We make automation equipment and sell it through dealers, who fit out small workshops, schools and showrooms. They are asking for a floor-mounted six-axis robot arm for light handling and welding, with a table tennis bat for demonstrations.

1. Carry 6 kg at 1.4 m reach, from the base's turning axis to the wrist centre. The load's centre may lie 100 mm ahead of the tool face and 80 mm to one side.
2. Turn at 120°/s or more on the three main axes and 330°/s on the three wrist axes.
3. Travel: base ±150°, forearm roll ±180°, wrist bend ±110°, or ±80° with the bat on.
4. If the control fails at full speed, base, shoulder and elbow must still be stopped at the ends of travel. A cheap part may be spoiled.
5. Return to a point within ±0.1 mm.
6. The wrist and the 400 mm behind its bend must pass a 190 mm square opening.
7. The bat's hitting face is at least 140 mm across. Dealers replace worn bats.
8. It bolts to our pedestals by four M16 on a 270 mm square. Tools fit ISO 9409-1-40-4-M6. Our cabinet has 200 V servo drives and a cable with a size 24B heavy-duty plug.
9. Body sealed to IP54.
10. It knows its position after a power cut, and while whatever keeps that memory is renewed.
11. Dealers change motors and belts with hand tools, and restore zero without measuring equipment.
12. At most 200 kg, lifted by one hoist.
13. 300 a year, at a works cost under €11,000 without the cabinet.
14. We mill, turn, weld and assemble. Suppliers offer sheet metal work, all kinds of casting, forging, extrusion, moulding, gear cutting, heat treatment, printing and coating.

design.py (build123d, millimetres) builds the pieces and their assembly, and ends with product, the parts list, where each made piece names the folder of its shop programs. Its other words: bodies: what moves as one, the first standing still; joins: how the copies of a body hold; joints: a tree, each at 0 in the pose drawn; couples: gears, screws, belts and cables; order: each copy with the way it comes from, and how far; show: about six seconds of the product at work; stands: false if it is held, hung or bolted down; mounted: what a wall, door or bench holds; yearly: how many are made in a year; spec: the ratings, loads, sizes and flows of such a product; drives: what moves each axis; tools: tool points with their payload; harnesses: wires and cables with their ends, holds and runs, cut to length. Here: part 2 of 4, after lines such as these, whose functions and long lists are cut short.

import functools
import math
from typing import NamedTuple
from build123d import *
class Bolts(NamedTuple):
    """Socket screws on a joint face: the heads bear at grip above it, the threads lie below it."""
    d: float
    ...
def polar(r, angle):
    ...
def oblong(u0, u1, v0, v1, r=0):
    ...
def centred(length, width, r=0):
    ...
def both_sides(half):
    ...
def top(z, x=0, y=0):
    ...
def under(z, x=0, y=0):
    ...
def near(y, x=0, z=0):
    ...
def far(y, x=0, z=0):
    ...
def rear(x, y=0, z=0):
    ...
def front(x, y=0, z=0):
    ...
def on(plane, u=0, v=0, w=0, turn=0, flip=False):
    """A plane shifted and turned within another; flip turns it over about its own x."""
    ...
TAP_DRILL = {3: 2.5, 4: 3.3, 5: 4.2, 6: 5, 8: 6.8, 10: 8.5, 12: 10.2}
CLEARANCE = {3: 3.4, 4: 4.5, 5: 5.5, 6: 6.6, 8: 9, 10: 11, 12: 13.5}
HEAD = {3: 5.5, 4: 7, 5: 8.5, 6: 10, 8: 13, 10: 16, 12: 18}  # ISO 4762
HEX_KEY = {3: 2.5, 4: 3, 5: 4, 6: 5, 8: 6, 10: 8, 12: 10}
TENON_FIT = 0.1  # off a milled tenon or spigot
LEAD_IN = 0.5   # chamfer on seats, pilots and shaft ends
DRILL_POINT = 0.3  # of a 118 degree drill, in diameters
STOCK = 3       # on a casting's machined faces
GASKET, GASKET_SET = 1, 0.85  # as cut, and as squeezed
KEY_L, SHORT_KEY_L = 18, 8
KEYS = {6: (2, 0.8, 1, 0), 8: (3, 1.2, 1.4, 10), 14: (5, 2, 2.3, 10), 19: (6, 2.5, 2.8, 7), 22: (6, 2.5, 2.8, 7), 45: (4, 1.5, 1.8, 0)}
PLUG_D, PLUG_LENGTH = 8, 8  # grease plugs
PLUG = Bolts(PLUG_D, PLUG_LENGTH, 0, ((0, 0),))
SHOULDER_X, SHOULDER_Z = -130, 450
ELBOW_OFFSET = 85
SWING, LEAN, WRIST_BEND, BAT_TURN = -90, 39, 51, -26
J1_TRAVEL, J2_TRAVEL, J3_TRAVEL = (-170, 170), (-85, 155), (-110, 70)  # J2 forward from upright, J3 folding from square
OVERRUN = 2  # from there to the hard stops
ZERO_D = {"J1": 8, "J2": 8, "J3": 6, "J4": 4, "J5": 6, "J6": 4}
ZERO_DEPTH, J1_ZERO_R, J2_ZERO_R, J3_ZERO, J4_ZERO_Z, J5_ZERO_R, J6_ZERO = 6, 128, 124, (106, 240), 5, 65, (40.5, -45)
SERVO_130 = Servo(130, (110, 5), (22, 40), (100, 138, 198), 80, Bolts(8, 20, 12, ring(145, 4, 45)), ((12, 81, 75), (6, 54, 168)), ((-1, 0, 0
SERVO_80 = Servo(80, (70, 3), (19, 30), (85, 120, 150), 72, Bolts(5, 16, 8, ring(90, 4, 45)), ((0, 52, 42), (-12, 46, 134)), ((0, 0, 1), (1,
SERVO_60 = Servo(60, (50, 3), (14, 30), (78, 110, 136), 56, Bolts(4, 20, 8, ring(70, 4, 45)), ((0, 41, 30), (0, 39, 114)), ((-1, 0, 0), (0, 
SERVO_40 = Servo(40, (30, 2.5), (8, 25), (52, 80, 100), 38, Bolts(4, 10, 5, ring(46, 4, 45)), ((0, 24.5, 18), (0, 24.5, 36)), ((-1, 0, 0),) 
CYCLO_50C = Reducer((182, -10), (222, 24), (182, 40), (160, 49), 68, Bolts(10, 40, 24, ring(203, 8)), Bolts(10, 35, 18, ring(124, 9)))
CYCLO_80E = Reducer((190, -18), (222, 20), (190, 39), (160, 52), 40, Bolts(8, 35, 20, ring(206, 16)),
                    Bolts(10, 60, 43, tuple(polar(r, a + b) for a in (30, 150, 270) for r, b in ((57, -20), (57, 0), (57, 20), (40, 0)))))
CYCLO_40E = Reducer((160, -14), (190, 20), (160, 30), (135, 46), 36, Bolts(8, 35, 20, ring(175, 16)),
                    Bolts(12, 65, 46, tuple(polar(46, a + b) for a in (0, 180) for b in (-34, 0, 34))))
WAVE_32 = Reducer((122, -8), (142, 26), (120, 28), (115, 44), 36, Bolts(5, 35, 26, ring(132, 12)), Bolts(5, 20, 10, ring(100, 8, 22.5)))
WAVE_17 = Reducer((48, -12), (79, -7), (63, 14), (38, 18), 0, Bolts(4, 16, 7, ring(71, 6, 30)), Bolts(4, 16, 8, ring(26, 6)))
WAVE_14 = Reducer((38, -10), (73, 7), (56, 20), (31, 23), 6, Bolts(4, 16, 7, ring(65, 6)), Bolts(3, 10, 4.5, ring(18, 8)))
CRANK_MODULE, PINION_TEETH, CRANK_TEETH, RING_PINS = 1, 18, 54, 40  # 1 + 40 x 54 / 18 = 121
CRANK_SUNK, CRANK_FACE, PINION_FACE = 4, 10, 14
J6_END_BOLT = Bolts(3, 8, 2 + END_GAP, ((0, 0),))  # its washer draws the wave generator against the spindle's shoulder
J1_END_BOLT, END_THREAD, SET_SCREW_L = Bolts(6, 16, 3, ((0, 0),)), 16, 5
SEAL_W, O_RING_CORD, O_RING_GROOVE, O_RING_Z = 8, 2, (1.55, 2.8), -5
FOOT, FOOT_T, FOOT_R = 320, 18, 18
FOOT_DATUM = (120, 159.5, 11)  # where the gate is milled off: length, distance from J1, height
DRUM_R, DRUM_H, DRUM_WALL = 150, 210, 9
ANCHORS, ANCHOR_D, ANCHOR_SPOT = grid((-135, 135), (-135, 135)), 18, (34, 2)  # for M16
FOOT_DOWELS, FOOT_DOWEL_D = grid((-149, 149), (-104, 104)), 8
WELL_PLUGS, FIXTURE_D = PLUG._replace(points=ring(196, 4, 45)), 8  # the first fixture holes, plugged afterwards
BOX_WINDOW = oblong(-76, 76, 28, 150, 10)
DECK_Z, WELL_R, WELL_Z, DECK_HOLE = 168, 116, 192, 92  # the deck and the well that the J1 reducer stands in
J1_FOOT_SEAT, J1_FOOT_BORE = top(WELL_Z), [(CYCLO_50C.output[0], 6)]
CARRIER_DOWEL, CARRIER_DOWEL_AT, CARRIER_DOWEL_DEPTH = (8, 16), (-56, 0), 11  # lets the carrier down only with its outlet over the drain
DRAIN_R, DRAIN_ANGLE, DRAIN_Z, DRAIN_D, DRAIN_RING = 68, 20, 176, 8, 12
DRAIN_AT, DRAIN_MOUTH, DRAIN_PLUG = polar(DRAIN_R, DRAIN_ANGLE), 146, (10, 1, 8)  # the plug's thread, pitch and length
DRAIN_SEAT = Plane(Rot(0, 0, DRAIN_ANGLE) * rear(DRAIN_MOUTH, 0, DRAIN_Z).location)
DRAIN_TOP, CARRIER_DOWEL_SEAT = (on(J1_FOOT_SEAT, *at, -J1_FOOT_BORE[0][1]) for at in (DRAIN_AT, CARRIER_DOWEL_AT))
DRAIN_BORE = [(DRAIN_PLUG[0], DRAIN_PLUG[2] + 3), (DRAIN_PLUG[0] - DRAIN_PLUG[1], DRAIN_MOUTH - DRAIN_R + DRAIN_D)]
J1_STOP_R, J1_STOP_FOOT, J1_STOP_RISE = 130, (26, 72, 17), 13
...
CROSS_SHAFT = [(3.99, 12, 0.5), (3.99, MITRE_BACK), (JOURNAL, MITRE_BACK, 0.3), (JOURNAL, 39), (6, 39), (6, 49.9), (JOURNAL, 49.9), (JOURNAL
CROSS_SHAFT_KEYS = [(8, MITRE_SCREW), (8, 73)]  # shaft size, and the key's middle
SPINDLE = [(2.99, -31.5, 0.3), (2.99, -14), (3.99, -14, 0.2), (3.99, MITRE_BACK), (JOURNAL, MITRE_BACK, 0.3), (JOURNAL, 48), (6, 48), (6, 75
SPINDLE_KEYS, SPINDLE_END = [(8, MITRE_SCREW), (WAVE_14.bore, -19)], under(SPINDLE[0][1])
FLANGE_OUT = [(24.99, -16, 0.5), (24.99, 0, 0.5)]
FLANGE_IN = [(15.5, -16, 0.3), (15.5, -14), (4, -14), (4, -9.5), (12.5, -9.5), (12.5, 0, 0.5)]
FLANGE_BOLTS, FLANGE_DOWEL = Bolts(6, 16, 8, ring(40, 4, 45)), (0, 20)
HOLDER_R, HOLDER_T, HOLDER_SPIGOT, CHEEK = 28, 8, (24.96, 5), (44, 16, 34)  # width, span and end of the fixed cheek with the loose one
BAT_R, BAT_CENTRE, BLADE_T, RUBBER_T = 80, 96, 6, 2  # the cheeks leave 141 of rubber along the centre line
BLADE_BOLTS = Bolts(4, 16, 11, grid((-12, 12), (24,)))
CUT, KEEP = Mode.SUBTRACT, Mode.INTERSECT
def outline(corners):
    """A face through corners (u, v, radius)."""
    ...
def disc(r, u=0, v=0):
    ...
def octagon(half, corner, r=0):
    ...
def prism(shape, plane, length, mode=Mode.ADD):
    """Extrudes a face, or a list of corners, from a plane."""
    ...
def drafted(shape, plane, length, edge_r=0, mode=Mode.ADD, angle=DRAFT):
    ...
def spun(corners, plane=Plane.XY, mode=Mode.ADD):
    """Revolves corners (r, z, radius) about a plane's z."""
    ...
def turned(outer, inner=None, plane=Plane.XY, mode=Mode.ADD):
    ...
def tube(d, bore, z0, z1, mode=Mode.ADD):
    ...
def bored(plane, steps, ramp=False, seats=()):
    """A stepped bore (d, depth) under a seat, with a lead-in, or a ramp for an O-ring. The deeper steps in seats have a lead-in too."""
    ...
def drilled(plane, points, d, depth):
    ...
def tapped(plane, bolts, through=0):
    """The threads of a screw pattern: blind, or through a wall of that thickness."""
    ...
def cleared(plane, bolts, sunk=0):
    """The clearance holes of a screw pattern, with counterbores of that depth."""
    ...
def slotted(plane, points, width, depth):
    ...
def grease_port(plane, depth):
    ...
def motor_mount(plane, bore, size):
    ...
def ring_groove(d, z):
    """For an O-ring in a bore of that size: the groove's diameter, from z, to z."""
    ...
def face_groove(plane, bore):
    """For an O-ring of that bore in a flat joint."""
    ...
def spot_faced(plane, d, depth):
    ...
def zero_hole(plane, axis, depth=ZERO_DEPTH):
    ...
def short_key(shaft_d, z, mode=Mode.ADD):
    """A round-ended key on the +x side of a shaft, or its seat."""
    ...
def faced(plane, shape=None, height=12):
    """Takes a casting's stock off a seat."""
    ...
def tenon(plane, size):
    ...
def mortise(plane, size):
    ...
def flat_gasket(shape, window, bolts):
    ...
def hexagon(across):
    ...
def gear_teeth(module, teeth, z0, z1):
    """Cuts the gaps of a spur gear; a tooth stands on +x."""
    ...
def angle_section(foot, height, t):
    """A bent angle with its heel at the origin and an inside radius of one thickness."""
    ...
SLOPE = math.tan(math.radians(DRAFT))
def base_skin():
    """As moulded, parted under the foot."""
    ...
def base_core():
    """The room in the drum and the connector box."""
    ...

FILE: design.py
def make_base():
    with BuildPart() as base:
        add(base_skin())
        add(base_core(), mode=CUT)
        faced(under(0))
        faced(top(DRUM_H))
        faced(J1_FOOT_SEAT, disc(WELL_R - 4.5))
        faced(PANEL_SEAT)
        prism(oblong(-FOOT_DATUM[0] / 2, FOOT_DATUM[0] / 2, FOOT_DATUM[1], FOOT_DATUM[1] + 20, 10), under(0), -FOOT_DATUM[2], CUT)
        spot_faced(FLOOR_SEAT, *FLOOR_RECESS)
        tapped(FLOOR_SEAT, FLOOR_BOLTS)
        bored(J1_FOOT_SEAT, J1_FOOT_BORE)
        drilled(CARRIER_DOWEL_SEAT, [(0, 0)], CARRIER_DOWEL[0], CARRIER_DOWEL_DEPTH)
        cleared(J1_SEAT.offset(CYCLO_50C.output[1]), CYCLO_50C.output_bolts, 4)
        drilled(top(FOOT_T), ANCHORS, ANCHOR_D, FOOT_T)
        drilled(top(FOOT_T), ANCHORS, *ANCHOR_SPOT)
        drilled(top(FOOT_T), FOOT_DOWELS, FOOT_DOWEL_D, FOOT_T)
        drilled(J1_FOOT_SEAT, WELL_PLUGS.points, TAP_DRILL[PLUG_D], WELL_Z - DECK_Z + 3)
        tapped(J1_FOOT_SEAT, WELL_PLUGS)
        faced(BASE_EARTH, disc(EARTH_SPOT_D / 2))
        tapped(BASE_EARTH, EARTH_BOLT)
        spot_faced(SITE_EARTH, *SITE_EARTH_SPOT)
        tapped(SITE_EARTH, SITE_EARTH_BOLT)
        faced(J1_STOP_SEAT, J1_STOP_SLOT, J1_STOP_FOOT[2])
        tapped(J1_STOP_SEAT, J1_STOP_BOLTS)
        zero_hole(top(DRUM_H, *polar(J1_ZERO_R, -SWING)), "J1", 2 * ZERO_DEPTH)
        face_groove(DRAIN_TOP, DRAIN_RING)
        drilled(DRAIN_TOP, [(0, 0)], DRAIN_D, DRAIN_TOP.origin.Z - DRAIN_Z)
        for step in DRAIN_BORE:
            drilled(DRAIN_SEAT, [(0, 0)], *step)
        tapped(PANEL_SEAT, PANEL_BOLTS)
    return base.part


def make_floor_plate():
    with BuildPart() as plate:
        prism(disc(FLOOR_PLATE_D / 2), Plane.XY, FLOOR_PLATE_T)
        cleared(Plane.XY, FLOOR_BOLTS)
    return plate.part


def make_floor_gasket():
    return flat_gasket(disc(FLOOR_PLATE_D / 2), disc(FLOOR_LIP_R), FLOOR_BOLTS)


J1_STOP_PLAN = centred(J1_STOP_FOOT[0], J1_STOP_FOOT[1] - TENON_FIT, 2)


def post_face(side):
    """Where the dog's tongue stands as it meets the stop: a plane on the foot, with u along the post's face."""
    return on(on(top(J1_STOP_FOOT[2], -J1_STOP_R), turn=side * (180 - J1_TRAVEL[1] - OVERRUN)), J1_STOP_R, -side * DOG_TONGUE / 2)


def make_j1_stop():
    width, length, height = J1_STOP_FOOT
    with BuildPart() as stop:
        prism(J1_STOP_PLAN, Plane.XY, height + J1_STOP_RISE)
        for side in (1, -1):
            prism(oblong(*sorted((0, side * length)), 0, 2 * J1_STOP_RISE, J1_STOP_ROOT), Plane(post_face(side).location * rear(-width).location), 2 * width, CUT)
        cleared(Plane.XY, J1_STOP_BOLTS, height - J1_STOP_BOLTS.grip)
    return stop.part


def make_panel():
    with BuildPart() as panel:
        prism(PANEL, Plane.XY, PANEL_T)
        with Locations((0, CONNECTOR_Z)):
            Box(*CONNECTOR_CUTOUT, 4 * PANEL_T, mode=CUT)
        cleared(Plane.XY, PANEL_BOLTS)
        cleared(Plane.XY, TRAY_BOLTS)
        tapped(top(PANEL_T, 0, CONNECTOR_Z), CONNECTOR_BOLTS, PANEL_T)
        tapped(PANEL_EARTH, EARTH_BOLT, PANEL_T)
    return panel.part


def make_panel_gasket():
    return flat_gasket(PANEL, BOX_WINDOW, PANEL_BOLTS)


def make_battery_tray():
    """Its top on z = 0, its lip hanging down against the panel at y = 0."""
    with BuildPart() as tray:
        prism([(u, -v, r) for u, v, r in angle_section(TRAY_DEPTH, TRAY_LIP, TRAY_T)], rear(-TRAY_W / 2), TRAY_W)
        tapped(near(0, 0, -TRAY_Z), TRAY_BOLTS, TRAY_T)
        drilled(top(0, 0, TRAY_CLAMP_V), TRUNK_CLAMP_BOLTS.points, CLEARANCE[TRUNK_CLAMP_BOLTS.d], TRAY_T)
        tapped(Plane.XY, CELL_BOLTS, TRAY_T)
        tapped(top(0, *BOARD_AT), BOARD_BOLTS, TRAY_T)
    return tray.part


def make_cell_plate():
    with BuildPart() as plate:
        prism(CELL_PLATE, Plane.XY, CELL_PLATE_T)
        with Locations(*CELLS):
            Box(CELL_SLOT, CELL_L + 0.3, 4 * CELL_PLATE_T, mode=CUT)
        cleared(Plane.XY, CELL_BOLTS)
    return plate.part


def make_cell_pad():
    with BuildPart() as pad:
        prism(CELL_PLATE, Plane.XY, CELL_PAD_T)
        drilled(top(CELL_PAD_T), CELL_BOLTS.points, CELL_SPACER_D, CELL_PAD_T)
    return pad.part


def make_battery_board():
    with BuildPart() as board:
        Box(*BOARD, BOARD_T, align=(Align.CENTER, Align.CENTER, Align.MIN))
        drilled(top(BOARD_T), BOARD_BOLTS.points, 3.2, BOARD_T)
    return board.part


def make_cable_tube():
    with BuildPart() as piece:
        turned(CABLE_TUBE_OUT, CABLE_TUBE_IN)
        tube(CYCLO_50C.bore, *ring_groove(CYCLO_50C.bore, CABLE_TUBE_RING_Z), CUT)
        cleared(under(0), CABLE_TUBE_BOLTS)
    return piece.part


# ================================================================ turret
@functools.cache
def turret_skin():
    """As moulded, parted on y = 0."""
    parting, wall = near(0), STOCK - WALL_Y
    (foot_x, foot_z, _), (knee_x, knee_z, _) = WALL[0], WALL[-1]
    slant = on(parting, foot_x, foot_z, turn=math.degrees(math.atan2(knee_z - foot_z, knee_x - foot_x))).location
    roofs = lambda low, high: [(y, z + way * SLOPE * abs(y), 0) for z, way, ys in ((low, 1, (-200, 0, 200)), (high, -1, (200, 0, -200))) for y in ys]
    with BuildPart() as skin:
        # neck, rim and crown
        spun([(0, 220, 0), (NECK_R, 220, 0), (NECK_R, RIM_Z[0] - 2, 0), (RIM_R, RIM_Z[0], 2), (RIM_R, RIM_Z[1], 3), (CROWN_R, RIM_Z[1] + 3, 3), (CROWN_R - 1, 320, 0), (0, 320, 0)])
        prism(roofs(NECK_Z - 5, CROWN_Z), rear(-200), 400, KEEP)
        # rear ledge, motor deck, the sump round the pinion, and the pad on the rim
        with BuildPart():
            prism(LEDGE, top(LEDGE_Z[0]), LEDGE_Z[1] - LEDGE_Z[0])
            prism(roofs(*LEDGE_Z), rear(-200), 400, KEEP)
        drafted(oblong(MOTOR_DECK[0], MOTOR_DECK[1], LEDGE_Z[0] - 5, CROWN_Z + 1.5, 7), parting, -MOTOR_DECK[3])
        drafted(oblong(SUMP_X, J1_MOTOR_AT[0] + 40, NECK_Z - 6, 290, 12), parting, -SUMP_Y)
        drafted(oblong(-36, 36, RIM_Z[0] - 5, RIM_Z[1] + 5, 6), parting, STOCK - RIM_PAD.origin.Y)
        # shoulder wall with its bevelled front edge, disc, and the lugs for the buffer block and for lifting
        with BuildPart():
            drafted(WALL, parting, wall)
            prism([(5, wall - WALL_BEVEL - 5, 0), (5, wall, 0), (-WALL_BEVEL, wall, 0)], Plane(slant * rear(-20).location), 200, CUT)
        for length in (wall, -STOCK):
            drafted(disc(DISC_R + 1, SHOULDER_X, SHOULDER_Z), parting, length)
        for lug in (STOP_LUG, LIFTING_LUG):
            drafted(lug, parting, wall)
        # front gusset and its floor
        drafted([(foot_x, foot_z, 8), (-60, foot_z, 0), (-60, foot_z + 22, 0), (foot_x + (knee_x - foot_x) * 22 / (knee_z - foot_z), foot_z + 22, 0)], parting, -GUSSET_Y)
        with BuildPart(mode=Mode.PRIVATE) as gusset:
            drafted(oblong(8, 165, -GUSSET_T - 4, -0.5), Plane.XY, -GUSSET_Y + 1)
            prism([(24, -GUSSET_Y, 0), (170, -GUSSET_Y, 0), (170, 1, 0), (116, 1, 0), (84, -72, 40)], near(50), 100, CUT)
        add(slant * gusset.part)
        # the J2 grease room, which the sand forms
        spun([(0, 4, 0), (J2_BORE[0][0] / 2 - 2, 4, 0), (J2_BORE[0][0] / 2 - 3, 2 - J2_BORE[0][1], 2), (J2_ROOM[0] / 2, 2 - J2_BORE[0][1], 0), (J2_ROOM[0] / 2 - 1, -J2_ROOM[1], 4),
              (J2_ROOM[2] / 2 + 1, -J2_ROOM[1], 0), (J2_ROOM[2] / 2, WALL_Y, 0), (J2_ROOM[2] / 2 + 0.2, WALL_Y - 4, 0), (0, WALL_Y - 4, 0)], J2_SEAT, CUT)
    return skin.part


def cored(plane, steps, mouth=8):
    """The core for a stepped bore, which leaves stock all round."""
    with BuildPart() as core:
        for k, (d, depth) in enumerate(steps):
            prism(disc(d / 2 - STOCK), plane.offset(mouth), -(mouth + depth + (STOCK if k == len(steps) - 1 else -STOCK)))
    return core.part


TURRET_FACES = {"neck": oblong(-125, 125, -SUMP_Y - 5, 125), "deck": oblong(-125, 125, MOTOR_DECK[2], 170), "hood": oblong(26, 110, -110, -50, 10),
                "pad": oblong(-40, 40, -18, 18), "shoulder": oblong(-140, 140, -144, 144), "wall": oblong(-140, 30, -215, 0), "motor": disc(94)}


def make_turret():
    with BuildPart() as turret:
        add(turret_skin())
        add(cored(J1_SEAT, J1_BORE), mode=CUT)
        drafted(WALL_POCKET, near(0), WALL_POCKET_DEPTH, 6, CUT)
        drilled(top(CROWN_Z), TURRET_FIXTURE, FIXTURE_D, 45)
        faced(J1_SEAT, TURRET_FACES["neck"])
        bored(J1_SEAT, J1_BORE, True, (2, 4))
        tapped(J1_SEAT, CYCLO_50C.case_bolts)
        for name in ("deck", "hood"):
            faced(HOOD_SEAT, TURRET_FACES[name])
        spot_faced(RISER_SEAT, *RISER_FACE)
        drilled(RISER_SEAT.offset(RISER_SPOT[1]), RISER_BOLTS.points, *RISER_SPOT)
        motor_mount(J1_MOTOR_SEAT, J1_MOTOR_BORE, SERVO_130)
        tapped(HOOD_SEAT, HOOD_BOLTS)
        tapped(BRACKET_SEAT, BRACKET_BOLTS)
        tapped(RISER_SEAT, RISER_BOLTS)
        for name in ("shoulder", "wall"):
            faced(J2_SEAT, TURRET_FACES[name], 6)
        bored(J2_SEAT, J2_BORE, True)
        tapped(J2_SEAT, CYCLO_80E.case_bolts)
        faced(J2_BLOCK_SEAT, J2_BLOCK_ROOM, J2_BLOCK_ROOM_H)
        mortise(J2_BLOCK_SEAT, J2_STOP.tenon)
        tapped(J2_BLOCK_SEAT, J2_STOP.block_bolts)
        zero_hole(on(J2_SEAT, 0, J2_ZERO_R), "J2", -WALL_Y)
        for eye in EYE_SEATS:
            spot_faced(eye, *EYE_SPOT)
            tapped(eye, EYE_BOLT)
        faced(RIM_PAD, TURRET_FACES["pad"])
        faced(DOG_SEAT, DOG_SLOT, MOTOR_DECK[3] - DOG_SEAT.origin.Y)
        tapped(DOG_SEAT, DOG_BOLTS)
        faced(J2_MOTOR_SEAT, TURRET_FACES["motor"])
        motor_mount(J2_MOTOR_SEAT, J2_MOTOR_BORE, SERVO_130)
        for port in TURRET_PLUGS:
            grease_port(*port)
    return turret.part


@functools.cache
def hood_skin():
    """As cast, parted on its rim; open toward the shoulder and the J1 motor."""
    rim, inside, depth = near(HOOD_Y[1]), HOOD_Y[0] + HOOD_WALL, HOOD_Y[1] - HOOD_Y[0]
    (x0, x1), low, edge, high = HOOD_FOOT_X, DECK_TOP - STOCK, HOOD[0][1] + 2, DECK_TOP + HOOD_BOLTS.grip + STOCK
    with BuildPart() as skin:
        drafted(HOOD, rim, depth)
        side = skin.faces().sort_by(Axis.Y)[0]
        fillet([e for e in side.edges() if e.center().X > x0 and e.center().Z > edge + 1], 5)
        drafted(HOOD_ROOM, rim, depth - HOOD_WALL, 2, CUT)
        drafted([(x0, edge, 0), (HOOD_SOLE_X, edge, 0), (HOOD_SOLE_X, low, 0), (x1, low, 0), (x1, high, 0), (x0, high, 0)], near(inside), inside - HOOD_FOOT_Y)
    return skin.part


def make_hood():
    """Guards the harness where it leaves the riser."""
    with BuildPart() as hood:
        add(hood_skin())
        faced(under(DECK_TOP))
        faced(HOOD_SEAT.offset(HOOD_BOLTS.grip), oblong(-20, 90, HOOD_FOOT_Y, HOOD_Y[0] - 1))
        cleared(HOOD_SEAT, HOOD_BOLTS)
        prism(HOOD_NOTCH, near(HOOD_Y[1]), HOOD_NOTCH_DEPTH, CUT)
    return hood.part


def make_dog():
    with BuildPart() as dog:
        prism(DOG, Plane.XY, DOG_T)
        cleared(Plane.XY, DOG_BOLTS)
    return dog.part


def make_clamp_bracket():
    with BuildPart() as bracket:
        prism(angle_section(*BRACKET[1:], BRACKET_T), rear(-BRACKET[0] / 2), BRACKET[0])
        cleared(Plane.XY, BRACKET_BOLTS)
        drilled(far(BRACKET_T), TIE_HOLES, TIE_HOLE_D, BRACKET_T)
        tapped(BRACKET_ANGLE_SEAT, ANGLE_BOLTS, BRACKET_T)
    return bracket.part


def make_gland_bracket():
    """Its heel on the x axis, its foot along +y."""
    with BuildPart() as bracket:
        prism([(u, v, 0) for u, v, _ in angle_section(ANGLE_LEG, ANGLE_LEG, ANGLE_T)], rear(-ANGLE_L / 2), ANGLE_L)
        drilled(ANGLE_GLAND_SEAT, [(0, 0)], GLAND_THREAD[0], ANGLE_T)
        cleared(Plane.XY, ANGLE_BOLTS)
        drilled(top(ANGLE_T), ANGLE_TIE_HOLES, TIE_HOLE_D, ANGLE_T)
    return bracket.part


def make_riser():
    with BuildPart() as riser:
        prism(RISER_FOOT, Plane.XY, RISER_FOOT_T)
        prism(disc(RISER_D / 2), Plane.XY, RISER_H)
        bored(under(0), RISER_BORE, seats=(1,))
        drilled(top(RISER_H), [(0, 0)], GLAND_THREAD[0], RISER_H)
        cleared(Plane.XY, RISER_BOLTS)
    return riser.part


def make_riser_gasket():
    return flat_gasket(RISER_FOOT, disc(RISER_BORE[0][0] / 2), RISER_BOLTS)


def make_centre_gear():
    with BuildPart() as wheel:
        turned(WHEEL_OUT, WHEEL_IN)
        cleared(Plane.XY, WHEEL_BOLTS, WHEEL_FACE - WHEEL_BOLTS.grip)
        drilled(top(WHEEL_FACE), WHEEL_HOLES, FIXTURE_D, WHEEL_FACE)
        gear_teeth(J1_MODULE, J1_WHEEL_TEETH, 0, WHEEL_FACE)
    return wheel.part


def keyway(shaft_d, z0, z1):
    width, _, depth, _ = KEYS[shaft_d]
    prism(oblong(0, shaft_d / 2 + depth, -width / 2, width / 2), top(z0), z1 - z0, CUT)


def make_j1_pinion():
    with BuildPart() as pinion:
        turned(J1_PINION_OUT, J1_PINION_IN)
        keyway(SERVO_130.shaft[0], 0, J1_PINION_L)
        gear_teeth(J1_MODULE, J1_PINION_TEETH, 0, J1_PINION_FACE)
    return pinion.part


class InputPinion(NamedTuple):
    """A long pinion that reaches through a cycloidal reducer to its crank gears. The motor shaft's end bears on z = 0."""
    shaft_d: float
    hub_d: float
    hub_l: float
    reach: float
    screw: Bolts

    @property
    def outer(self):
        tip, neck = CRANK_MODULE * (PINION_TEETH + 2) / 2, 7.5
        return [(tip, -self.reach, 0.5), (tip, PINION_FACE - self.reach), (neck, PINION_FACE - self.reach), (neck, -9), (self.hub_d / 2, -9, 1), (self.hub_d / 2, self.hub_l, 0.5)]

    @property
    def inner(self):
        hole = CLEARANCE[self.screw.d] / 2
        return [(hole, -self.reach), (hole, 0), (self.shaft_d / 2, 0), (self.shaft_d / 2, self.hub_l, 0.5)]

    @property
    def relief(self):
        """Chip room under the keyway: diameter, from z, to z."""
        return self.shaft_d + 7, self.hub_l - KEY_L - 3, self.hub_l - KEY_L


J2_PINION = InputPinion(SERVO_130.shaft[0], 36, 32, 78, Bolts(6, 90, 78, ((0, 0),)))
J3_PINION = InputPinion(SERVO_80.shaft[0], 32, 24, 62, Bolts(5, 70, 62, ((0, 0),)))


def input_pinion(size):
    with BuildPart() as pinion:
        turned(size.outer, size.inner)
        tube(size.relief[0], 0, *size.relief[1:], CUT)
        keyway(size.shaft_d, size.relief[2], size.hub_l)
        gear_teeth(CRANK_MODULE, PINION_TEETH, -size.reach, PINION_FACE - size.reach)
    return pinion.part


def make_j2_pinion():
    return input_pinion(J2_PINION)


def make_j3_pinion():
    return input_pinion(J3_PINION)


# ================================================================ lower arm
def hub_floor(hub):
    """The face that the washer ring and the cap bear on."""
    z, reducer, pilot_depth, _ = hub
    return near(ARM_INNER - pilot_depth - reducer.output_bolts.grip + WASHER_RING_T, 0, z)


@functools.cache
def arm_skin():
    """As moulded, parted near its inner face."""
    side = [*ARM_SIDE, *((-x, z, r) for x, z, r in ARM_SIDE[::-1])]
    a, b, c, d = ARM_PANEL
    with BuildPart() as skin:
        drafted(side, near(ARM_PARTING), ARM_PARTING - ARM_OUTER, ARM_EDGE_R)
        drafted(side, near(ARM_PARTING), ARM_PARTING - ARM_INNER - STOCK, 7)
        loft([near(ARM_OUTER).location * outline(oblong(-ARM_PANEL_W / 2, ARM_PANEL_W / 2, a, d, 4)),
              near(ARM_OUTER + ARM_PANEL_DEPTH).location * outline(oblong(-ARM_PANEL_W / 2 + 2, ARM_PANEL_W / 2 - 2, b, c, 4))], ruled=True, mode=CUT)
        drafted(ARM_PAD, near(ARM_OUTER), -ARM_PAD_DEPTH, 0, CUT, 25)
        for hub in ARM_HUBS:
            floor, r = hub_floor(hub), CAP_BORE[0][0] / 2 - STOCK
            web, pilot = floor.origin.Y - HUB_WEB_Y, hub[1].output[0] / 2 - STOCK
            spun([(0, 30, 0), (hub[3] / 2 - 2, 30, 0), (hub[3] / 2 - STOCK, STOCK, 3), (r, STOCK, 0), (r - 0.8, web, 2), (0, web, 0)], floor, CUT)
            drafted(disc(pilot), far(ARM_INNER + STOCK, 0, hub[0]), -10, 3, CUT, 3)
    return skin.part


@functools.cache
def arm_core():
    with BuildPart() as core:
        prism(ARM_ROOM, near(ARM_ROOM_Y[0]), ARM_ROOM_Y[0] - ARM_ROOM_Y[1])
        fillet(core.edges().filter_by(Axis.Y, reverse=True), 6)
        for boss in ARM_BOSSES:
            drafted(boss, near(ARM_ROOM_Y[0]), ARM_BOSS_H, 4, CUT)
        prism(ARM_WINDOW, ARM_SEAT.offset(STOCK), -20)
    return core.part

def make_lower_arm():
    wall = ARM_INNER - ARM_ROOM_Y[0]
    with BuildPart() as arm:
        add(arm_skin())
        add(arm_core(), mode=CUT)
        faced(ARM_SEAT)
        prism(oblong(ARM_GATE[0], ARM_GATE[0] + 16, ARM_GATE[1] - 8, ARM_GATE[2] + 8, 8), ARM_SEAT, -ARM_GATE[3], CUT)
        for hub in ARM_HUBS:
            z, reducer, pilot_depth, recess = hub
            bored(on(ARM_SEAT, 0, z), [(reducer.output[0], pilot_depth)], True)
            faced(hub_floor(hub), disc(recess / 2), 30)
            bored(hub_floor(hub), CAP_BORE)
            drilled(on(ARM_SEAT, 0, z), HUB_HOLES, FIXTURE_D, ARM_INNER - HUB_WEB_Y)
            drilled(on(ARM_SEAT, 0, z), [(0, 0)], *HUB_RECESS)
            for u, v in HUB_HOLES:
                turned([(FIXTURE_D / 2, -HUB_RECESS[1] - DRILL_POINT * (HUB_RECESS[0] - FIXTURE_D)), (HUB_RECESS[0] / 2, -HUB_RECESS[1]), (HUB_RECESS[0] / 2, 0)], plane=on(ARM_SEAT, u, z + v), mode=CUT)
            cleared(near(ARM_INNER - pilot_depth, 0, z), reducer.output_bolts)
        tapped(ARM_SEAT, DUCT_BOLTS, wall)
        tapped(ARM_EARTH, EARTH_BOLT, wall)
        mortise(on(STRIKER_SEAT, 0, STRIKER_TENON_V), STRIKER_TENON)
        tapped(STRIKER_SEAT, STRIKER_BOLTS)
        mortise(J3_BLOCK_SEAT, J3_STOP.tenon)
        tapped(J3_BLOCK_SEAT, J3_STOP.block_bolts)
        for axis, spot in ARM_ZEROS.items():
            zero_hole(spot, axis)
        for spot in EDGE_BUFFERS:
            faced(spot, disc(BUFFER[0] / 2 + 1))
            tapped(spot, BUFFER_STUD)
    return arm.part


def make_boss_cap():
    with BuildPart() as cap:
        turned(CAP_OUT, CAP_IN)
        spot_faced(CAP_PORT, CAP_PORT_D, CAP_OUT[-1][1] - CAP_PORT.origin.Z)
        tapped(CAP_PORT, PLUG, CAP_PORT.origin.Z - CAP_IN[1][1])
    return cap.part


def washer_ring(hub):
    _, reducer, _, recess = hub
    with BuildPart() as piece:
        tube(recess - 1, 2 * CAP_OUT[-1][0] + 1, 0, WASHER_RING_T)
        cleared(Plane.XY, reducer.output_bolts)
    return piece.part


def make_j2_washer_ring():
    return washer_ring(ARM_HUBS[0])


def make_j3_washer_ring():
    return washer_ring(ARM_HUBS[1])


def make_harness_gasket():
    return flat_gasket(DUCT, DUCT_ROOM, DUCT_BOLTS)


def make_harness_cover():
    with BuildPart() as cover:
        prism(DUCT, Plane.XY, DUCT_H)
        chamfer(cover.faces().sort_by(Axis.Z)[-1].edges(), 2)
        prism(DUCT_ROOM, Plane.XY, DUCT_ROOM_H, CUT)
        drilled(top(GLAND_WELL[1]), GLANDS, *GLAND_WELL)
        drilled(top(DUCT_H), GLANDS, GLAND_THREAD[0], GLAND_SHANK)
        tapped(PLUG_TRAY_SEAT, TRAY_POST_STUDS)
        cleared(Plane.XY, DUCT_BOLTS, DUCT_H - DUCT_BOLTS.grip)
    return cover.part


def make_plug_tray():
    with BuildPart() as tray:
        prism(PLUG_TRAY, Plane.XY, PLUG_TRAY_T)
        drilled(top(PLUG_TRAY_T), PLUG_TIE_HOLES, PLUG_TIE_D, PLUG_TRAY_T)
        cleared(Plane.XY, PLUG_TRAY_BOLTS)
    return tray.part


def buffer_block(stop):
    height = stop.flank[1]
    with BuildPart() as block:
        prism(stop.plan, Plane.XY, height)
        tenon(Plane.XY, stop.tenon)
        cleared(Plane.XY, stop.block_bolts, height - stop.block_bolts.grip)
        drilled(Plane.XY, stop.block_bolts.points, CLEARANCE[stop.block_bolts.d], stop.tenon[2])
        for end in stop.buffer_seats:
            tapped(end, stop.buffer_bolts)
    return block.part


def make_j2_buffer_block():
    return buffer_block(J2_STOP)


def make_j3_buffer_block():
    return buffer_block(J3_STOP)


def make_j2_striker():
    """Drawn about the J2 axis."""
    with BuildPart() as striker:
        prism(STRIKER, Plane.XY, STRIKER_H)
        prism(STRIKER_ROOM, top(STRIKER_FLOOR), STRIKER_H, CUT)
        tenon(top(0, 0, STRIKER_TENON_V), STRIKER_TENON)
        cleared(Plane.XY, STRIKER_BOLTS)
        drilled(top(STRIKER_FLOOR), *STRIKER_WINDOW, STRIKER_FLOOR)
    return striker.part


def make_j3_stop_pin():
    with BuildPart() as pin:
        turned(J3_PIN_OUT, J3_PIN_IN)
    return pin.part


# ================================================================ elbow
def elbow_section(half, floor):
    """Across the J4 axis: square below, two broad chamfers above, and draft both ways from the parting."""
    flat, corner = half - ELBOW_CHAMFER * half / ELBOW_HALF, ELBOW_CHAMFER * half / ELBOW_HALF
    fall = lambda y: SLOPE * abs(y - ELBOW_PARTING)
    return [(-half, floor + fall(-half), 6), (ELBOW_PARTING, floor, 0), (half, floor + fall(half), 6), (half, half - corner, 20),
            (flat, half + 1 - fall(flat), 20), (-flat - 4, half + 1, 10), (-half, half - corner + 4, 20)]


@functools.cache
def elbow_skin():
    """As moulded, parted on the J3 motor's face."""
    parting, boss = near(ELBOW_PARTING), ELBOW_PARTING - ELBOW_SIDE + STOCK
    plan = lambda x0, x1: [(x + way * SLOPE * abs(y - ELBOW_PARTING), y, 0) for x, way, ys in ((x1, -1, (-99, ELBOW_PARTING, 99)), (x0, 1, (99, ELBOW_PARTING, -99))) for y in ys]
    with BuildPart() as tail:
        prism(elbow_section(TAIL_HALF, TAIL_FLOOR - ELBOW_OFFSET - 2), rear(-70, 0, ELBOW_OFFSET), 100)
        prism(plan(-60, TAIL_X + 5), top(0), 200, KEEP)
        faced(far(TAIL_FAR), height=50)
    with BuildPart() as skin:
        prism(elbow_section(ELBOW_HALF, -ELBOW_HALF - 2), rear(-160, 0, ELBOW_OFFSET), 150)
        prism(plan(ELBOW_X[0] - 5, ELBOW_X[1]), top(-10), 200, KEEP)
        prism([(-52, -10, 0), (0, -10, 0), (0, TAIL_FLOOR + 3, 0), (-52, TAIL_FLOOR + 3, 8)], Plane(parting.origin, (1, SLOPE, 0), (SLOPE, -1, -SLOPE)).offset(2), -130, CUT)
        add(tail.part)
        for length in (boss, -STOCK):
            drafted(disc(ELBOW_BOSS_R), parting, length)
        drafted(ELBOW_WEB, parting, boss - 7, 4)
        for (start, end), low, high, y in ELBOW_RIBS:
            drafted(oblong(start + 3, end - 3, low, high, 3), parting, ELBOW_PARTING - y, 1)
        for u, v in J3_PINS.points:
            drafted(oblong(60, J3_STOP.radius + J3_PIN_LUG_R, -J3_PIN_LUG_R, J3_PIN_LUG_R, J3_PIN_LUG_R - 1), on(parting, turn=math.degrees(math.atan2(v, u))), boss)
        drafted(J3_ZERO_LUG, on(parting, turn=J3_ZERO[1]), boss - 5)
        drafted([(-111, 6, 10), (-60, 6, 0), (-60, 66, 0), (-100, 66, 22)], parting, boss + 3, 2)
        depth = ELBOW_SIDE - ELBOW_PARTING
        spun([(0, 9, 0), (J3_BORE[0][0] / 2 - 2, 9, 0), (J3_BORE[0][0] / 2 - 3, 2 - J3_BORE[0][1], 2), (J3_ROOM[0] / 2, 2 - J3_BORE[0][1], 0), (J3_ROOM[0] / 2 - 0.6, -J3_ROOM[1], 2),
              (J3_ROOM[2] / 2 + 0.6, -J3_ROOM[1], 0), (J3_ROOM[2] / 2, depth, 0), (J3_ROOM[2] / 2 + 0.2, depth - 4, 0), (0, depth - 4, 0)], J3_SEAT, CUT)
    return skin.part


@functools.cache
def elbow_core():
    """The room along J4, and the relief in the web for the belt case."""
    (mouth, shoulder), (pilot, floor) = J4_BORE
    length = TAIL_X - ELBOW_X[0]
    with BuildPart() as core:
        spun([(0, 8, 0), (mouth / 2 - STOCK, 8, 0), (mouth / 2 - STOCK, STOCK - shoulder, 3), (pilot / 2 - STOCK, STOCK - shoulder, 0), (pilot / 2 - STOCK, STOCK - floor, 3),
              (32, STOCK - floor, 0), (32, -floor - 20, 3), (30, -floor - 26, 3), (30, TAIL_BORE[1] - 2 - length, 1),
              (26.5, TAIL_BORE[1] - 2 - length, 0), (26.5, -length - 8, 0), (0, -length - 8, 0)], NOSE_SEAT)
        prism(oblong(-47, 50, -47, 90, 12), TAIL_SEAT.offset(2.5), 110)
    return core.part


ELBOW_FACES = {"side": disc(ELBOW_BOSS_R + 0.5), "motor": oblong(-62, 44, -44, 44, 10.5)}


def make_elbow_housing():
    with BuildPart() as housing:
        add(elbow_skin())
        add(elbow_core(), mode=CUT)
        faced(J3_SEAT, ELBOW_FACES["side"])
        drilled(J3_SEAT.offset(12), J3_PINS.points, J3_PIN_SPOT_D, 12)
        bored(J3_SEAT, J3_BORE, True)
        tapped(J3_SEAT, CYCLO_40E.case_bolts)
        for spot in J3_PIN_SEATS:
            bored(spot, J3_PIN_SOCKET)
        tapped(J3_SEAT, J3_PINS)
        zero_hole(on(J3_SEAT, *polar(*J3_ZERO)), "J3", ELBOW_PARTING - ELBOW_SIDE)
        zero_hole(J4_ZERO_SEATS[0], "J4", 10)
        drilled(J3_SEAT, ELBOW_FIXTURE, TAP_DRILL[CYCLO_40E.case_bolts.d], ELBOW_PARTING - ELBOW_SIDE + STOCK + 1)
        faced(J3_MOTOR_SEAT, ELBOW_FACES["motor"], 6)
        motor_mount(J3_MOTOR_SEAT, J3_MOTOR_BORE, SERVO_80)
        grease_port(*ELBOW_PLUG)
        faced(NOSE_SEAT)
        bored(NOSE_SEAT, J4_BORE, seats=(1,))
        tapped(J4_SEAT, WAVE_32.case_bolts)
        tapped(NOSE_SEAT, NOSE_BOLTS)
        for y, z in TAIL_CUTS:
            prism(oblong(-TAIL_X - 20, -TAIL_X, z, 180, 10), far(y), 100, CUT)
        bored(TAIL_SEAT, [TAIL_BORE])
        drilled(BELT_SEAT, BELT_DOWELS, BELT_DOWEL_D, BELT_DOWEL_DEPTH)
        tapped(BELT_SEAT, BELT_PLATE_BOLTS)
    return housing.part


NOSE_PLATE = [(-79, -79, 6), (79, -79, 6), *octagon(79, ELBOW_CHAMFER - 1, 20)[1:5]]


def make_nose_plate():
    """Closes the J4 room and carries the forearm's lip seal."""
    with BuildPart() as plate:
        prism(NOSE_PLATE, Plane.XY, NOSE_T)
        chamfer(plate.faces().sort_by(Axis.Z)[-1].edges(), 1)
        turned([((J4_BORE[0][0] - TENON_FIT) / 2, -NOSE_SPIGOT, LEAD_IN), ((J4_BORE[0][0] - TENON_FIT) / 2, 0)])
        bored(top(NOSE_T), NOSE_BORE)
        cleared(Plane.XY, NOSE_BOLTS, NOSE_T - NOSE_BOLTS.grip)
    return plate.part


def belt_dowel_seats(height):
    drilled(top(height), BELT_DOWELS[:1], BELT_DOWEL_D, height)
    prism(BELT_DOWEL_SLOT, BELT_DOWEL_SLOT_SEAT, -height, CUT)


def make_belt_plate():
    """Holds the drive tube's bearing in, and carries the J4 motor and the gland bracket."""
    face = top(BELT_PLATE_T)
    with BuildPart() as plate:
        prism(BELT_PLATE, Plane.XY, BELT_PLATE_T)
        drilled(face, [(0, 0)], BELT_PLATE_HOLE, BELT_PLATE_T)
        slotted(on(face, J4_CENTRES), [(0, 0)], SERVO_60.pilot[0] + 0.5, BELT_PLATE_T)
        slotted(on(face, J4_CENTRES), SERVO_60.bolts.points, CLEARANCE[SERVO_60.bolts.d], BELT_PLATE_T)
        cleared(Plane.XY, BELT_PLATE_BOLTS, BELT_PLATE_T - BELT_PLATE_BOLTS.grip)
        tapped(face, BELT_COVER_BOLTS, BELT_PLATE_T)
        belt_dowel_seats(BELT_PLATE_T)
        tapped(ELBOW_ANGLE_SEAT, ANGLE_BOLTS, BELT_PLATE_T)
    return plate.part


def make_belt_gasket():
    with BuildPart() as gasket:
        add(flat_gasket(BELT_CASE, BELT_ROOM, BELT_COVER_BOLTS))
        drilled(top(GASKET), BELT_DOWELS, BELT_DOWEL_D, GASKET)
    return gasket.part


def make_belt_cover():
    with BuildPart() as cover:
        prism(BELT_CASE, Plane.XY, BELT_COVER_H)
        chamfer(cover.faces().sort_by(Axis.Z)[-1].edges(), 2)
        prism(BELT_ROOM, Plane.XY, BELT_ROOM_H, CUT)
        bored(top(BELT_COVER_H), BELT_COVER_BORE)
        cleared(Plane.XY, BELT_COVER_BOLTS)
        belt_dowel_seats(BELT_DOWEL_DEPTH + 1)
        drilled(top(BELT_COVER_H), BELT_COVER_BOLTS.points, *BELT_COVER_SPOT)
        tapped(TAIL_CAP_SEAT, TAIL_CAP_BOLTS, BELT_COVER_H - BELT_ROOM_H)
    return cover.part


def make_tail_cap():
    with BuildPart() as cap:
        prism(TAIL_CAP, Plane.XY, TAIL_CAP_H)
        chamfer(cap.faces().sort_by(Axis.Z)[-1].edges(), LEAD_IN)
        prism(TAIL_CAP_ROOM, Plane.XY, TAIL_CAP_ROOM_H, CUT)
        drilled(TAIL_GLAND_SEAT, [(0, 0)], TAIL_GLAND[0], GLAND_SHANK)
        cleared(Plane.XY, TAIL_CAP_BOLTS)
    return cap.part


def make_tail_gasket():
    return flat_gasket(TAIL_CAP, TAIL_CAP_ROOM, TAIL_CAP_BOLTS)


def make_nut_plate():
    with BuildPart() as plate:
        prism(NUT_PLATE, Plane.XY, MOTOR_PLATE_T)
        drilled(top(MOTOR_PLATE_T), [(0, 0)], 30, MOTOR_PLATE_T)
        tapped(top(MOTOR_PLATE_T), SERVO_60.bolts, MOTOR_PLATE_T)
    return plate.part


def make_drive_tube():
    shaft_d, hub_r = J4_PULLEYS[0][1], DRIVE_TUBE_OUT[0][0]
    width = KEYS[shaft_d][0]
    with BuildPart() as piece:
        turned(DRIVE_TUBE_OUT, DRIVE_TUBE_IN)
        prism(centred(width, 2 * DRIVE_TUBE_SLOT, width / 2), rear(hub_r), shaft_d / 2 - hub_r - 0.5, CUT)
        short_key(shaft_d, DRIVE_TUBE_KEY_Z, CUT)
    return piece.part


def pulley_r(teeth):
    return teeth * BELT_PITCH / (2 * math.pi) - PITCH_LINE


def pulley_lines(teeth, bore):
    """A belt's two pulleys have their flanges on opposite sides."""
    r, width = pulley_r(teeth), PULLEY_FLANGE + PULLEY_FACE
    return [(r + 2.5, 0, 0.3), (r + 2.5, PULLEY_FLANGE, 0.3), (r, PULLEY_FLANGE), (r, width, 0.3)], [(bore / 2, 0, 0.3), (bore / 2, width, 0.3)]


PULLEY_SCREW_Z = (PULLEY_FLANGE + PULLEY_FACE) / 2


def pulley(teeth, bore):
    r = pulley_r(teeth)
    with BuildPart() as wheel:
        turned(*pulley_lines(teeth, bore))
        with BuildSketch(top(PULLEY_FLANGE)):
            with PolarLocations(r - GROOVE_DEPTH + GROOVE_D, teeth):
                SlotCenterToCenter(GROOVE_D, GROOVE_D)
        extrude(amount=PULLEY_FACE, mode=CUT)
        drilled(rear(r, 0, PULLEY_SCREW_Z), [(0, 0)], 4, r)
        keyway(bore, 0, PULLEY_FLANGE + PULLEY_FACE)
    return wheel.part


def make_j4_pulley():
    return pulley(*J4_PULLEYS[0])


def make_j4_motor_pulley():
    return pulley(*J4_PULLEYS[1])


def make_wrist_pulley():
    return pulley(*WRIST_PULLEY)


# ================================================================ forearm
def make_forearm_tube():
    with BuildPart() as piece:
        turned(TUBE_OUT, TUBE_IN)
        cleared(Plane.XY, WAVE_32.output_bolts)
        tapped(top(TUBE_L), FORK_BOLTS)
        drilled(top(TUBE_L), [FORK_DOWEL], DOWEL_D, DOWEL_L / 2 + 1)
        zero_hole(J4_ZERO_SEATS[1], "J4")
    return piece.part


def make_cable_sleeve():
    with BuildPart() as sleeve:
        tube(SLEEVE_D, SLEEVE_D - 2 * SLEEVE_WALL, 0, SLEEVE_L)
    return sleeve.part


def make_sleeve_ring():
    with BuildPart() as piece:
        turned(SLEEVE_RING_OUT, SLEEVE_RING_IN)
    return piece.part


def tapered(rows, mode=Mode.ADD):
    """A loft along x through rows: x, the near and the far width, half the height, the near and the far corner radius."""
    return loft([rear(x).location * outline([(-a, h, ra), (b, h, rb), (b + SLOPE * h, 0, 0), (b, -h, rb), (-a, -h, ra)]) for x, a, b, h, ra, rb in rows], ruled=True, mode=mode)


@functools.cache
def fork_skin():
    """As moulded, parted on z = 0: a crowned box that runs out into two round ears."""
    side, end = FORK_HALF + STOCK + 0.5, FORK_END + STOCK + 0.5
    plan = [(-60, -side, 0), (end, -side, 0), (end, side, 0), (-60, side, 0), (-60, EAR_GAP, 0), (CROTCH_X - STOCK, EAR_GAP, 1.5), (CROTCH_X - STOCK, -EAR_GAP, 1.5), (-60, -EAR_GAP, 0)]
    with BuildPart() as skin:
        for way in (1, -1):
            drafted(plan, Plane.XY, way * (FORK_CROWN + 2))
        flank = [(-EAR_R, EAR_R, EAR_R), (70, EAR_R, 100), (130, FORK_CROWN + 1, 100), (end + 1, FORK_CROWN + 1, 0)]
        prism(both_sides(flank), near(70), 140, KEEP)
        crown = [(70, FORK_H - 1, 0), (0, FORK_CROWN + 1, 300), (-70, FORK_H - 1, 0)]
        prism([*crown, *((-y, -z, r) for y, z, r in crown)], rear(-70), 400, KEEP)
        tapered([(-70, 60, 60, 51, 4, 4), (FORK_TAPER, 60, 60, 51, 4, 4), (end + 1, 60, 43.5, 43.5, 20, 43)], KEEP)
        for way in (1, -1):
            drafted(FORK_RIB, top(way * (FORK_H - 4)), way * (FORK_CROWN - FORK_H + 5), 1)
    return skin.part


@functools.cache
def fork_core():
    x0, x1, half_w, half_h = FORK_ROOM
    with BuildPart() as core:
        tapered([(x0, half_w, half_w, half_h, 3, 3), (FORK_TAPER + 16, half_w, half_w, half_h, 3, 3), (x1, half_w, 39, half_h, 5, 29)])
        prism(FORK_MOUTH, rear(x1), CROTCH_X - 6 - x1)
        prism(disc(FORK_BORE[0][0] / 2 - STOCK), rear(x1 - 1), 20)
    return core.part


CROTCH_FACE = oblong(-38, 38, -70, 70)


def make_wrist_fork():
    wall = FORK_HALF - FORK_ROOM[2]
    with BuildPart() as fork:
        add(fork_skin())
        add(fork_core(), mode=CUT)
        for side, bore, centres, cover_bolts in ((J5_SIDE, J5_BORE, J5_CENTRES, J5_COVER_BOLTS), (J6_SIDE, J5_BEARING_BORE, J6_CENTRES, J6_COVER_BOLTS)):
            faced(side)
            bored(side, bore)
            prism(MOTOR_WINDOW, on(side, centres), -wall - 2, CUT)
            tapped(on(side, centres), MOTOR_PLATE_BOLTS, wall)
            tapped(side, cover_bolts)
        tapped(J5_SIDE, WAVE_17.case_bolts, FORK_HALF - EAR_GAP)
        zero_hole(on(J5_SIDE, J5_ZERO_R), "J5", FORK_HALF - EAR_GAP)
        faced(FORK_SEAT)
        bored(FORK_SEAT, FORK_BORE)
        spot_faced(FORK_RING_SEAT, *FORK_RING_FACE)
        cleared(front(FORK_END), FORK_BOLTS)
        drilled(on(FORK_SEAT, turn=180), [FORK_DOWEL], DOWEL_D, DOWEL_L / 2)
        faced(CROTCH_SEAT, CROTCH_FACE)
        tapped(CROTCH_SEAT, CROTCH_BOLTS)
    return fork.part


def make_fork_washer_ring():
    d, bore, flats = FORK_RING
    with BuildPart() as piece:
        tube(d, bore, 0, WASHER_RING_T)
        prism(centred(flats, 2 * d), Plane.XY, WASHER_RING_T, KEEP)
        cleared(Plane.XY, FORK_BOLTS)
    return piece.part


def make_crotch_gasket():
    return flat_gasket(CROTCH_PLATE, FORK_MOUTH, CROTCH_BOLTS)


def make_crotch_plate():
    with BuildPart() as plate:
        prism(CROTCH_PLATE, Plane.XY, CROTCH_T)
        cleared(Plane.XY, CROTCH_BOLTS)
    return plate.part


def make_motor_plate():
    face = top(MOTOR_PLATE_T)
    with BuildPart() as plate:
        prism(MOTOR_PLATE, Plane.XY, MOTOR_PLATE_T)
        drilled(face, [(0, 0)], SERVO_40.pilot[0] + 0.3, MOTOR_PLATE_T)
        tapped(face, SERVO_40.bolts, MOTOR_PLATE_T)
        slotted(face, MOTOR_PLATE_BOLTS.points, CLEARANCE[MOTOR_PLATE_BOLTS.d], MOTOR_PLATE_T)
    return plate.part


def scallop(u, v):
    """The notch in a side cover's edge that a screw head sits in."""
    return oblong(u - SCALLOP_R, u + SCALLOP_R, *sorted((v - math.copysign(SCALLOP_R, v), v + math.copysign(20, v))), SCALLOP_R)


def side_cover(shape, room, bolts):
    with BuildPart() as cover:
        prism(shape, Plane.XY, COVER_H)
        chamfer(cover.faces().sort_by(Axis.Z)[-1].edges(), COVER_CHAMFER)
        prism(room, Plane.XY, COVER_ROOM_H, CUT)
        for point in bolts.points:
            prism(scallop(*point), top(bolts.grip - GASKET_SET), COVER_H, CUT)
        cleared(Plane.XY, bolts)
    return cover.part


def make_j6_cover():
    start, drop = J6_COVER_RAMP
    end = max(x for x, _, _ in J6_COVER)
    with BuildPart() as cover:
        add(side_cover(J6_COVER, J6_COVER_ROOM, J6_COVER_BOLTS))
        faced(Plane((start, 0, COVER_H), (0, 1, 0), (drop, 0, end - start)), height=30)
    return cover.part


def make_j5_cover():
    with BuildPart() as cover:
        add(side_cover(J5_COVER, J5_COVER_ROOM, J5_COVER_BOLTS))
        bored(under(0), J5_COVER_BORE)
    return cover.part


def cover_gasket(shape, room, bolts, hub_d):
    with BuildPart() as gasket:
        add(flat_gasket(shape, room, bolts))
        drilled(top(GASKET), [(0, 0)], hub_d, GASKET)
    return gasket.part


def make_j6_gasket():
    return cover_gasket(J6_COVER, J6_COVER_ROOM, J6_COVER_BOLTS, J5_BEARING_BORE[1][0])


def make_j5_gasket():
    return cover_gasket(J5_COVER, J5_COVER_ROOM, J5_COVER_BOLTS, J5_COVER_BORE[0][0])


# ================================================================ wrist and bat
WRIST_SECTION = octagon(WRIST_HALF, WRIST_CORNER, 8)


def make_wrist_body():
    with BuildPart() as body:
        prism(WRIST_SECTION, top(WRIST_Z[0]), WRIST_Z[1] - WRIST_Z[0])
        bored(J6_SEAT, GEAR_ROOM)
        tapped(J6_SEAT, WAVE_14.case_bolts)
        bored(WRIST_CAP_SEAT, SPINDLE_BORE)
        tapped(WRIST_CAP_SEAT, WRIST_CAP_BOLTS)
        bored(TRUNNION_SEAT, TRUNNION_BORE, True)
        tapped(TRUNNION_SEAT, TRUNNION_BOLTS)
        bored(J5_OUTPUT_SEAT, J5_OUTPUT_BORE)
        cleared(near(WRIST_HALF - J5_OUTPUT_BORE[0][1]), WAVE_17.output_bolts)
        grease_port(*WRIST_PLUG)
        for face, bore in WRIST_RINGS:
            face_groove(face, bore)
        for axis, spot in WRIST_ZEROS.items():
            zero_hole(spot, axis)
    return body.part


def make_wrist_cap():
    with BuildPart() as cap:
        prism(WRIST_SECTION, Plane.XY, WRIST_CAP_T)
        chamfer(cap.faces().sort_by(Axis.Z)[-1].edges(), 3)
        bored(under(0), WRIST_CAP_RECESS)
        cleared(Plane.XY, WRIST_CAP_BOLTS, WRIST_CAP_T - WRIST_CAP_BOLTS.grip)
    return cap.part


def make_trunnion():
    with BuildPart() as piece:
        turned(TRUNNION_OUT, TRUNNION_IN)
        tube(TRUNNION_BORE[0][0], *ring_groove(TRUNNION_BORE[0][0], TRUNNION_RING_Z), CUT)
        cleared(Plane.XY, TRUNNION_BOLTS)
    return piece.part

def make_bearing_retainer():
    with BuildPart() as piece:
        turned(RETAINER_OUT, RETAINER_IN)
        cleared(Plane.XY, TRUNNION_BOLTS)
    return piece.part


def make_cross_shaft():
    with BuildPart() as shaft:
        turned(CROSS_SHAFT)
        for key in CROSS_SHAFT_KEYS:
            short_key(*key, CUT)
    return shaft.part


def make_j6_spindle():
    with BuildPart() as shaft:
        turned(SPINDLE)
        for key in SPINDLE_KEYS:
            short_key(*key, CUT)
        tapped(SPINDLE_END, J6_END_BOLT)
    return shaft.part


def make_tool_flange():
    with BuildPart() as flange:
        turned(FLANGE_OUT, FLANGE_IN)
        cleared(top(FLANGE_IN[1][1]), WAVE_14.output_bolts)
        tapped(Plane.XY, FLANGE_BOLTS, -FLANGE_OUT[0][1])
        drilled(Plane.XY, [FLANGE_DOWEL], DOWEL_D, DOWEL_L / 2)
    return flange.part


CHEEKS = oblong(-CHEEK[0] / 2, CHEEK[0] / 2, -CHEEK[1] / 2, CHEEK[1] / 2, 2)


def make_bat_holder():
    with BuildPart() as holder:
        turned([(HOLDER_SPIGOT[0] / 2, -HOLDER_SPIGOT[1], LEAD_IN), (HOLDER_SPIGOT[0] / 2, 0), (HOLDER_R, 0), (HOLDER_R, HOLDER_T)])
        prism(CHEEKS, Plane.XY, CHEEK[2])
        prism(oblong(-HOLDER_R, HOLDER_R, -CHEEK[1], BLADE_T / 2), top(BLADE_ROOT), CHEEK[2], CUT)
        cleared(Plane.XY, FLANGE_BOLTS)
        drilled(top(HOLDER_T), [FLANGE_DOWEL], DOWEL_D + 0.1, HOLDER_T)
        tapped(BLADE_SEAT, BLADE_BOLTS, (CHEEK[1] - BLADE_T) / 2)
    return holder.part


BLADE_SEAT, BLADE_ROOT = near(BLADE_T / 2), 14


def make_blade_clamp():
    """The loose cheek, which squeezes a blade of any thickness."""
    with BuildPart() as cheek:
        prism(oblong(-CHEEK[0] / 2, CHEEK[0] / 2, BLADE_ROOT + 1, CHEEK[2], 2), Plane.XY, (CHEEK[1] - BLADE_T) / 2)
        cleared(Plane.XY, BLADE_BOLTS)
    return cheek.part


def make_blade():
    """A disc with a tail, which the cheeks grip."""
    with BuildPart() as blade:
        prism(disc(BAT_R, 0, BAT_CENTRE), Plane.XY, BLADE_T)
        prism(oblong(-CHEEK[0] / 2, CHEEK[0] / 2, BLADE_ROOT, BAT_CENTRE), Plane.XY, BLADE_T)
        cleared(Plane.XY, BLADE_BOLTS)
    return blade.part


def make_bat_rubber():
    with BuildPart() as sheet:
        prism(disc(BAT_R, 0, BAT_CENTRE), Plane.XY, RUBBER_T)
        prism(oblong(-BAT_R, BAT_R, 0, CHEEK[2] + 1), Plane.XY, RUBBER_T, CUT)
    return sheet.part


@functools.cache
def cap_screw(d, length):
    with BuildPart() as screw:
        turned([(d / 2, -length, min(0.12 * d, 0.6)), (d / 2, 0), (HEAD[d] / 2, 0), (HEAD[d] / 2, d, 0.1 * d)])
        prism(hexagon(HEX_KEY[d]), top(d), -0.55 * d, CUT)
    return screw.part


def earth_screw(bolt):
    """A socket screw with a captive toothed washer, which bears on z = 0."""
    d, washer = bolt.d, 0.8
    with BuildPart() as screw:
        turned([(d / 2, -bolt.length, 0.5), (d / 2, 0), (d, 0), (d, washer), (HEAD[d] / 2, washer), (HEAD[d] / 2, washer + d, 0.1 * d)])
        prism(hexagon(HEX_KEY[d]), top(washer + d), -0.55 * d, CUT)
    return screw.part


def make_drain_plug():
    """DIN 906, drawn without its taper."""
    d, _, length = DRAIN_PLUG
    with BuildPart() as plug:
        turned([(d / 2, -length, 0.6), (d / 2, 0)])
        prism(hexagon(5), Plane.XY, -4, CUT)
    return plug.part


def zero_plug(axis):
    r, head = ZERO_D[axis] / 2 + 0.04, ZERO_D[axis] / 2 + 2
    with BuildPart() as plug:
        turned([(r, -6, 0.5), (r, 0), (head, 0), (head, 1.5, 0.5)])
    return plug.part


def parallel_key(shaft_d):
    with BuildPart() as key:
        short_key(shaft_d, 0)
    return key.part


def make_set_screw():
    with BuildPart() as screw:
        turned([(2, -SET_SCREW_L, 0.48), (2, 0)])
        prism(hexagon(2), Plane.XY, -2, CUT)
    return screw.part


def make_grease_plug():
    with BuildPart() as plug:
        turned([(PLUG_D / 2, -PLUG_LENGTH, 0.6), (PLUG_D / 2, 0), (6, 0), (6, 4, 0.5)])
        prism(hexagon(4), top(4), -3.5, CUT)
    return plug.part


@functools.cache
def bush(d, bore, length, z=0):
    with BuildPart() as piece:
        tube(d, bore, z, z + length)
    return piece.part


@functools.cache
def bearing_rings(bore, d, width):
    """The inner and the outer ring. The row of balls is drawn as a ridge on the inner one."""
    split, balls = bore + 0.32 * (d - bore), bore + 0.7 * (d - bore)
    with BuildPart() as inner:
        tube(split, bore, 0, width)
        tube(balls, bore, width / 3, 2 * width / 3)
    with BuildPart() as outer:
        tube(d, split + 0.2, 0, width)
        tube(balls + 0.06, 0, width / 3 - 0.03, 2 * width / 3 + 0.03, CUT)
    return inner.part, outer.part


def lip_seal(bore, d, width):
    """DIN 3760."""
    with BuildPart() as seal:
        tube(d, bore, 0, width)
        tube(d - 3, bore + 3, 1.5, width, CUT)
    return seal.part


def o_ring(bore, cord):
    with BuildPart() as seal:
        Torus((bore + cord) / 2, cord / 2)
    return seal.part


def spigot_ring(d):
    return o_ring(d - 2 * O_RING_GROOVE[0], O_RING_CORD)


def make_nut():
    """ISO 4032 M6."""
    with BuildPart() as nut:
        prism(hexagon(10), Plane.XY, 5.2)
        turned([(5.8, 0, 0.7), (5.8, 5.2, 0.7)], [(3, 0), (3, 5.2)], mode=KEEP)
    return nut.part


def make_sleeve_bush():
    (bore, lip, shank), r = SLEEVE_BUSH, SLEEVE_D / 2 - SLEEVE_WALL + 0.04
    with BuildPart() as piece:
        spun([(bore / 2, -lip, 2.5), (SLEEVE_D / 2 - 0.1, -lip, 1), (SLEEVE_D / 2 - 0.1, 0, 0), (r, 0, 0), (r, shank, 0.5), (bore / 2, shank, 1)])
    return piece.part


def stud_buffer(size, stud):
    with BuildPart() as buffer:
        turned([(stud.d / 2, -stud.length), (stud.d / 2, 0), (size[0] / 2, 0), (size[0] / 2, size[1], 1)])
    return buffer.part


def block_buffer(size, bolts):
    """Its screws bear on the steel plate in its sole, drawn as one with it."""
    with BuildPart() as buffer:
        prism(centred(*size[:2], 3), Plane.XY, size[2])
        chamfer(buffer.faces().sort_by(Axis.Z)[-1].edges(), 1)
        cleared(Plane.XY, bolts, size[2] - bolts.grip)
    return buffer.part


def servo_sockets(size, k):
    """A socket block, from its mouth backward, standing on the motor's side."""
    (x, y, z), (w, h, length) = size.sockets[k], size.socket
    on_lead = k and z < size.ends[1]  # the smallest encoder's lead runs forward along the motor to its socket
    prism(oblong(-h / 2 - h / 3 * (not on_lead), h / 2, -w / 2, w / 2, 1), Plane((x, y, z), (0, 1, 0), size.outs[k]), -length)
    if on_lead:
        side, end = size.square / 2, size.ends[1] + 14
        prism([(side, z, 0), (side + 4, z, 0), (side + 4, end, 3), (side - 4, end, 0), (side - 4, end - 4, 0), (side, end - 4, 0)], rear(x + 1), 5)
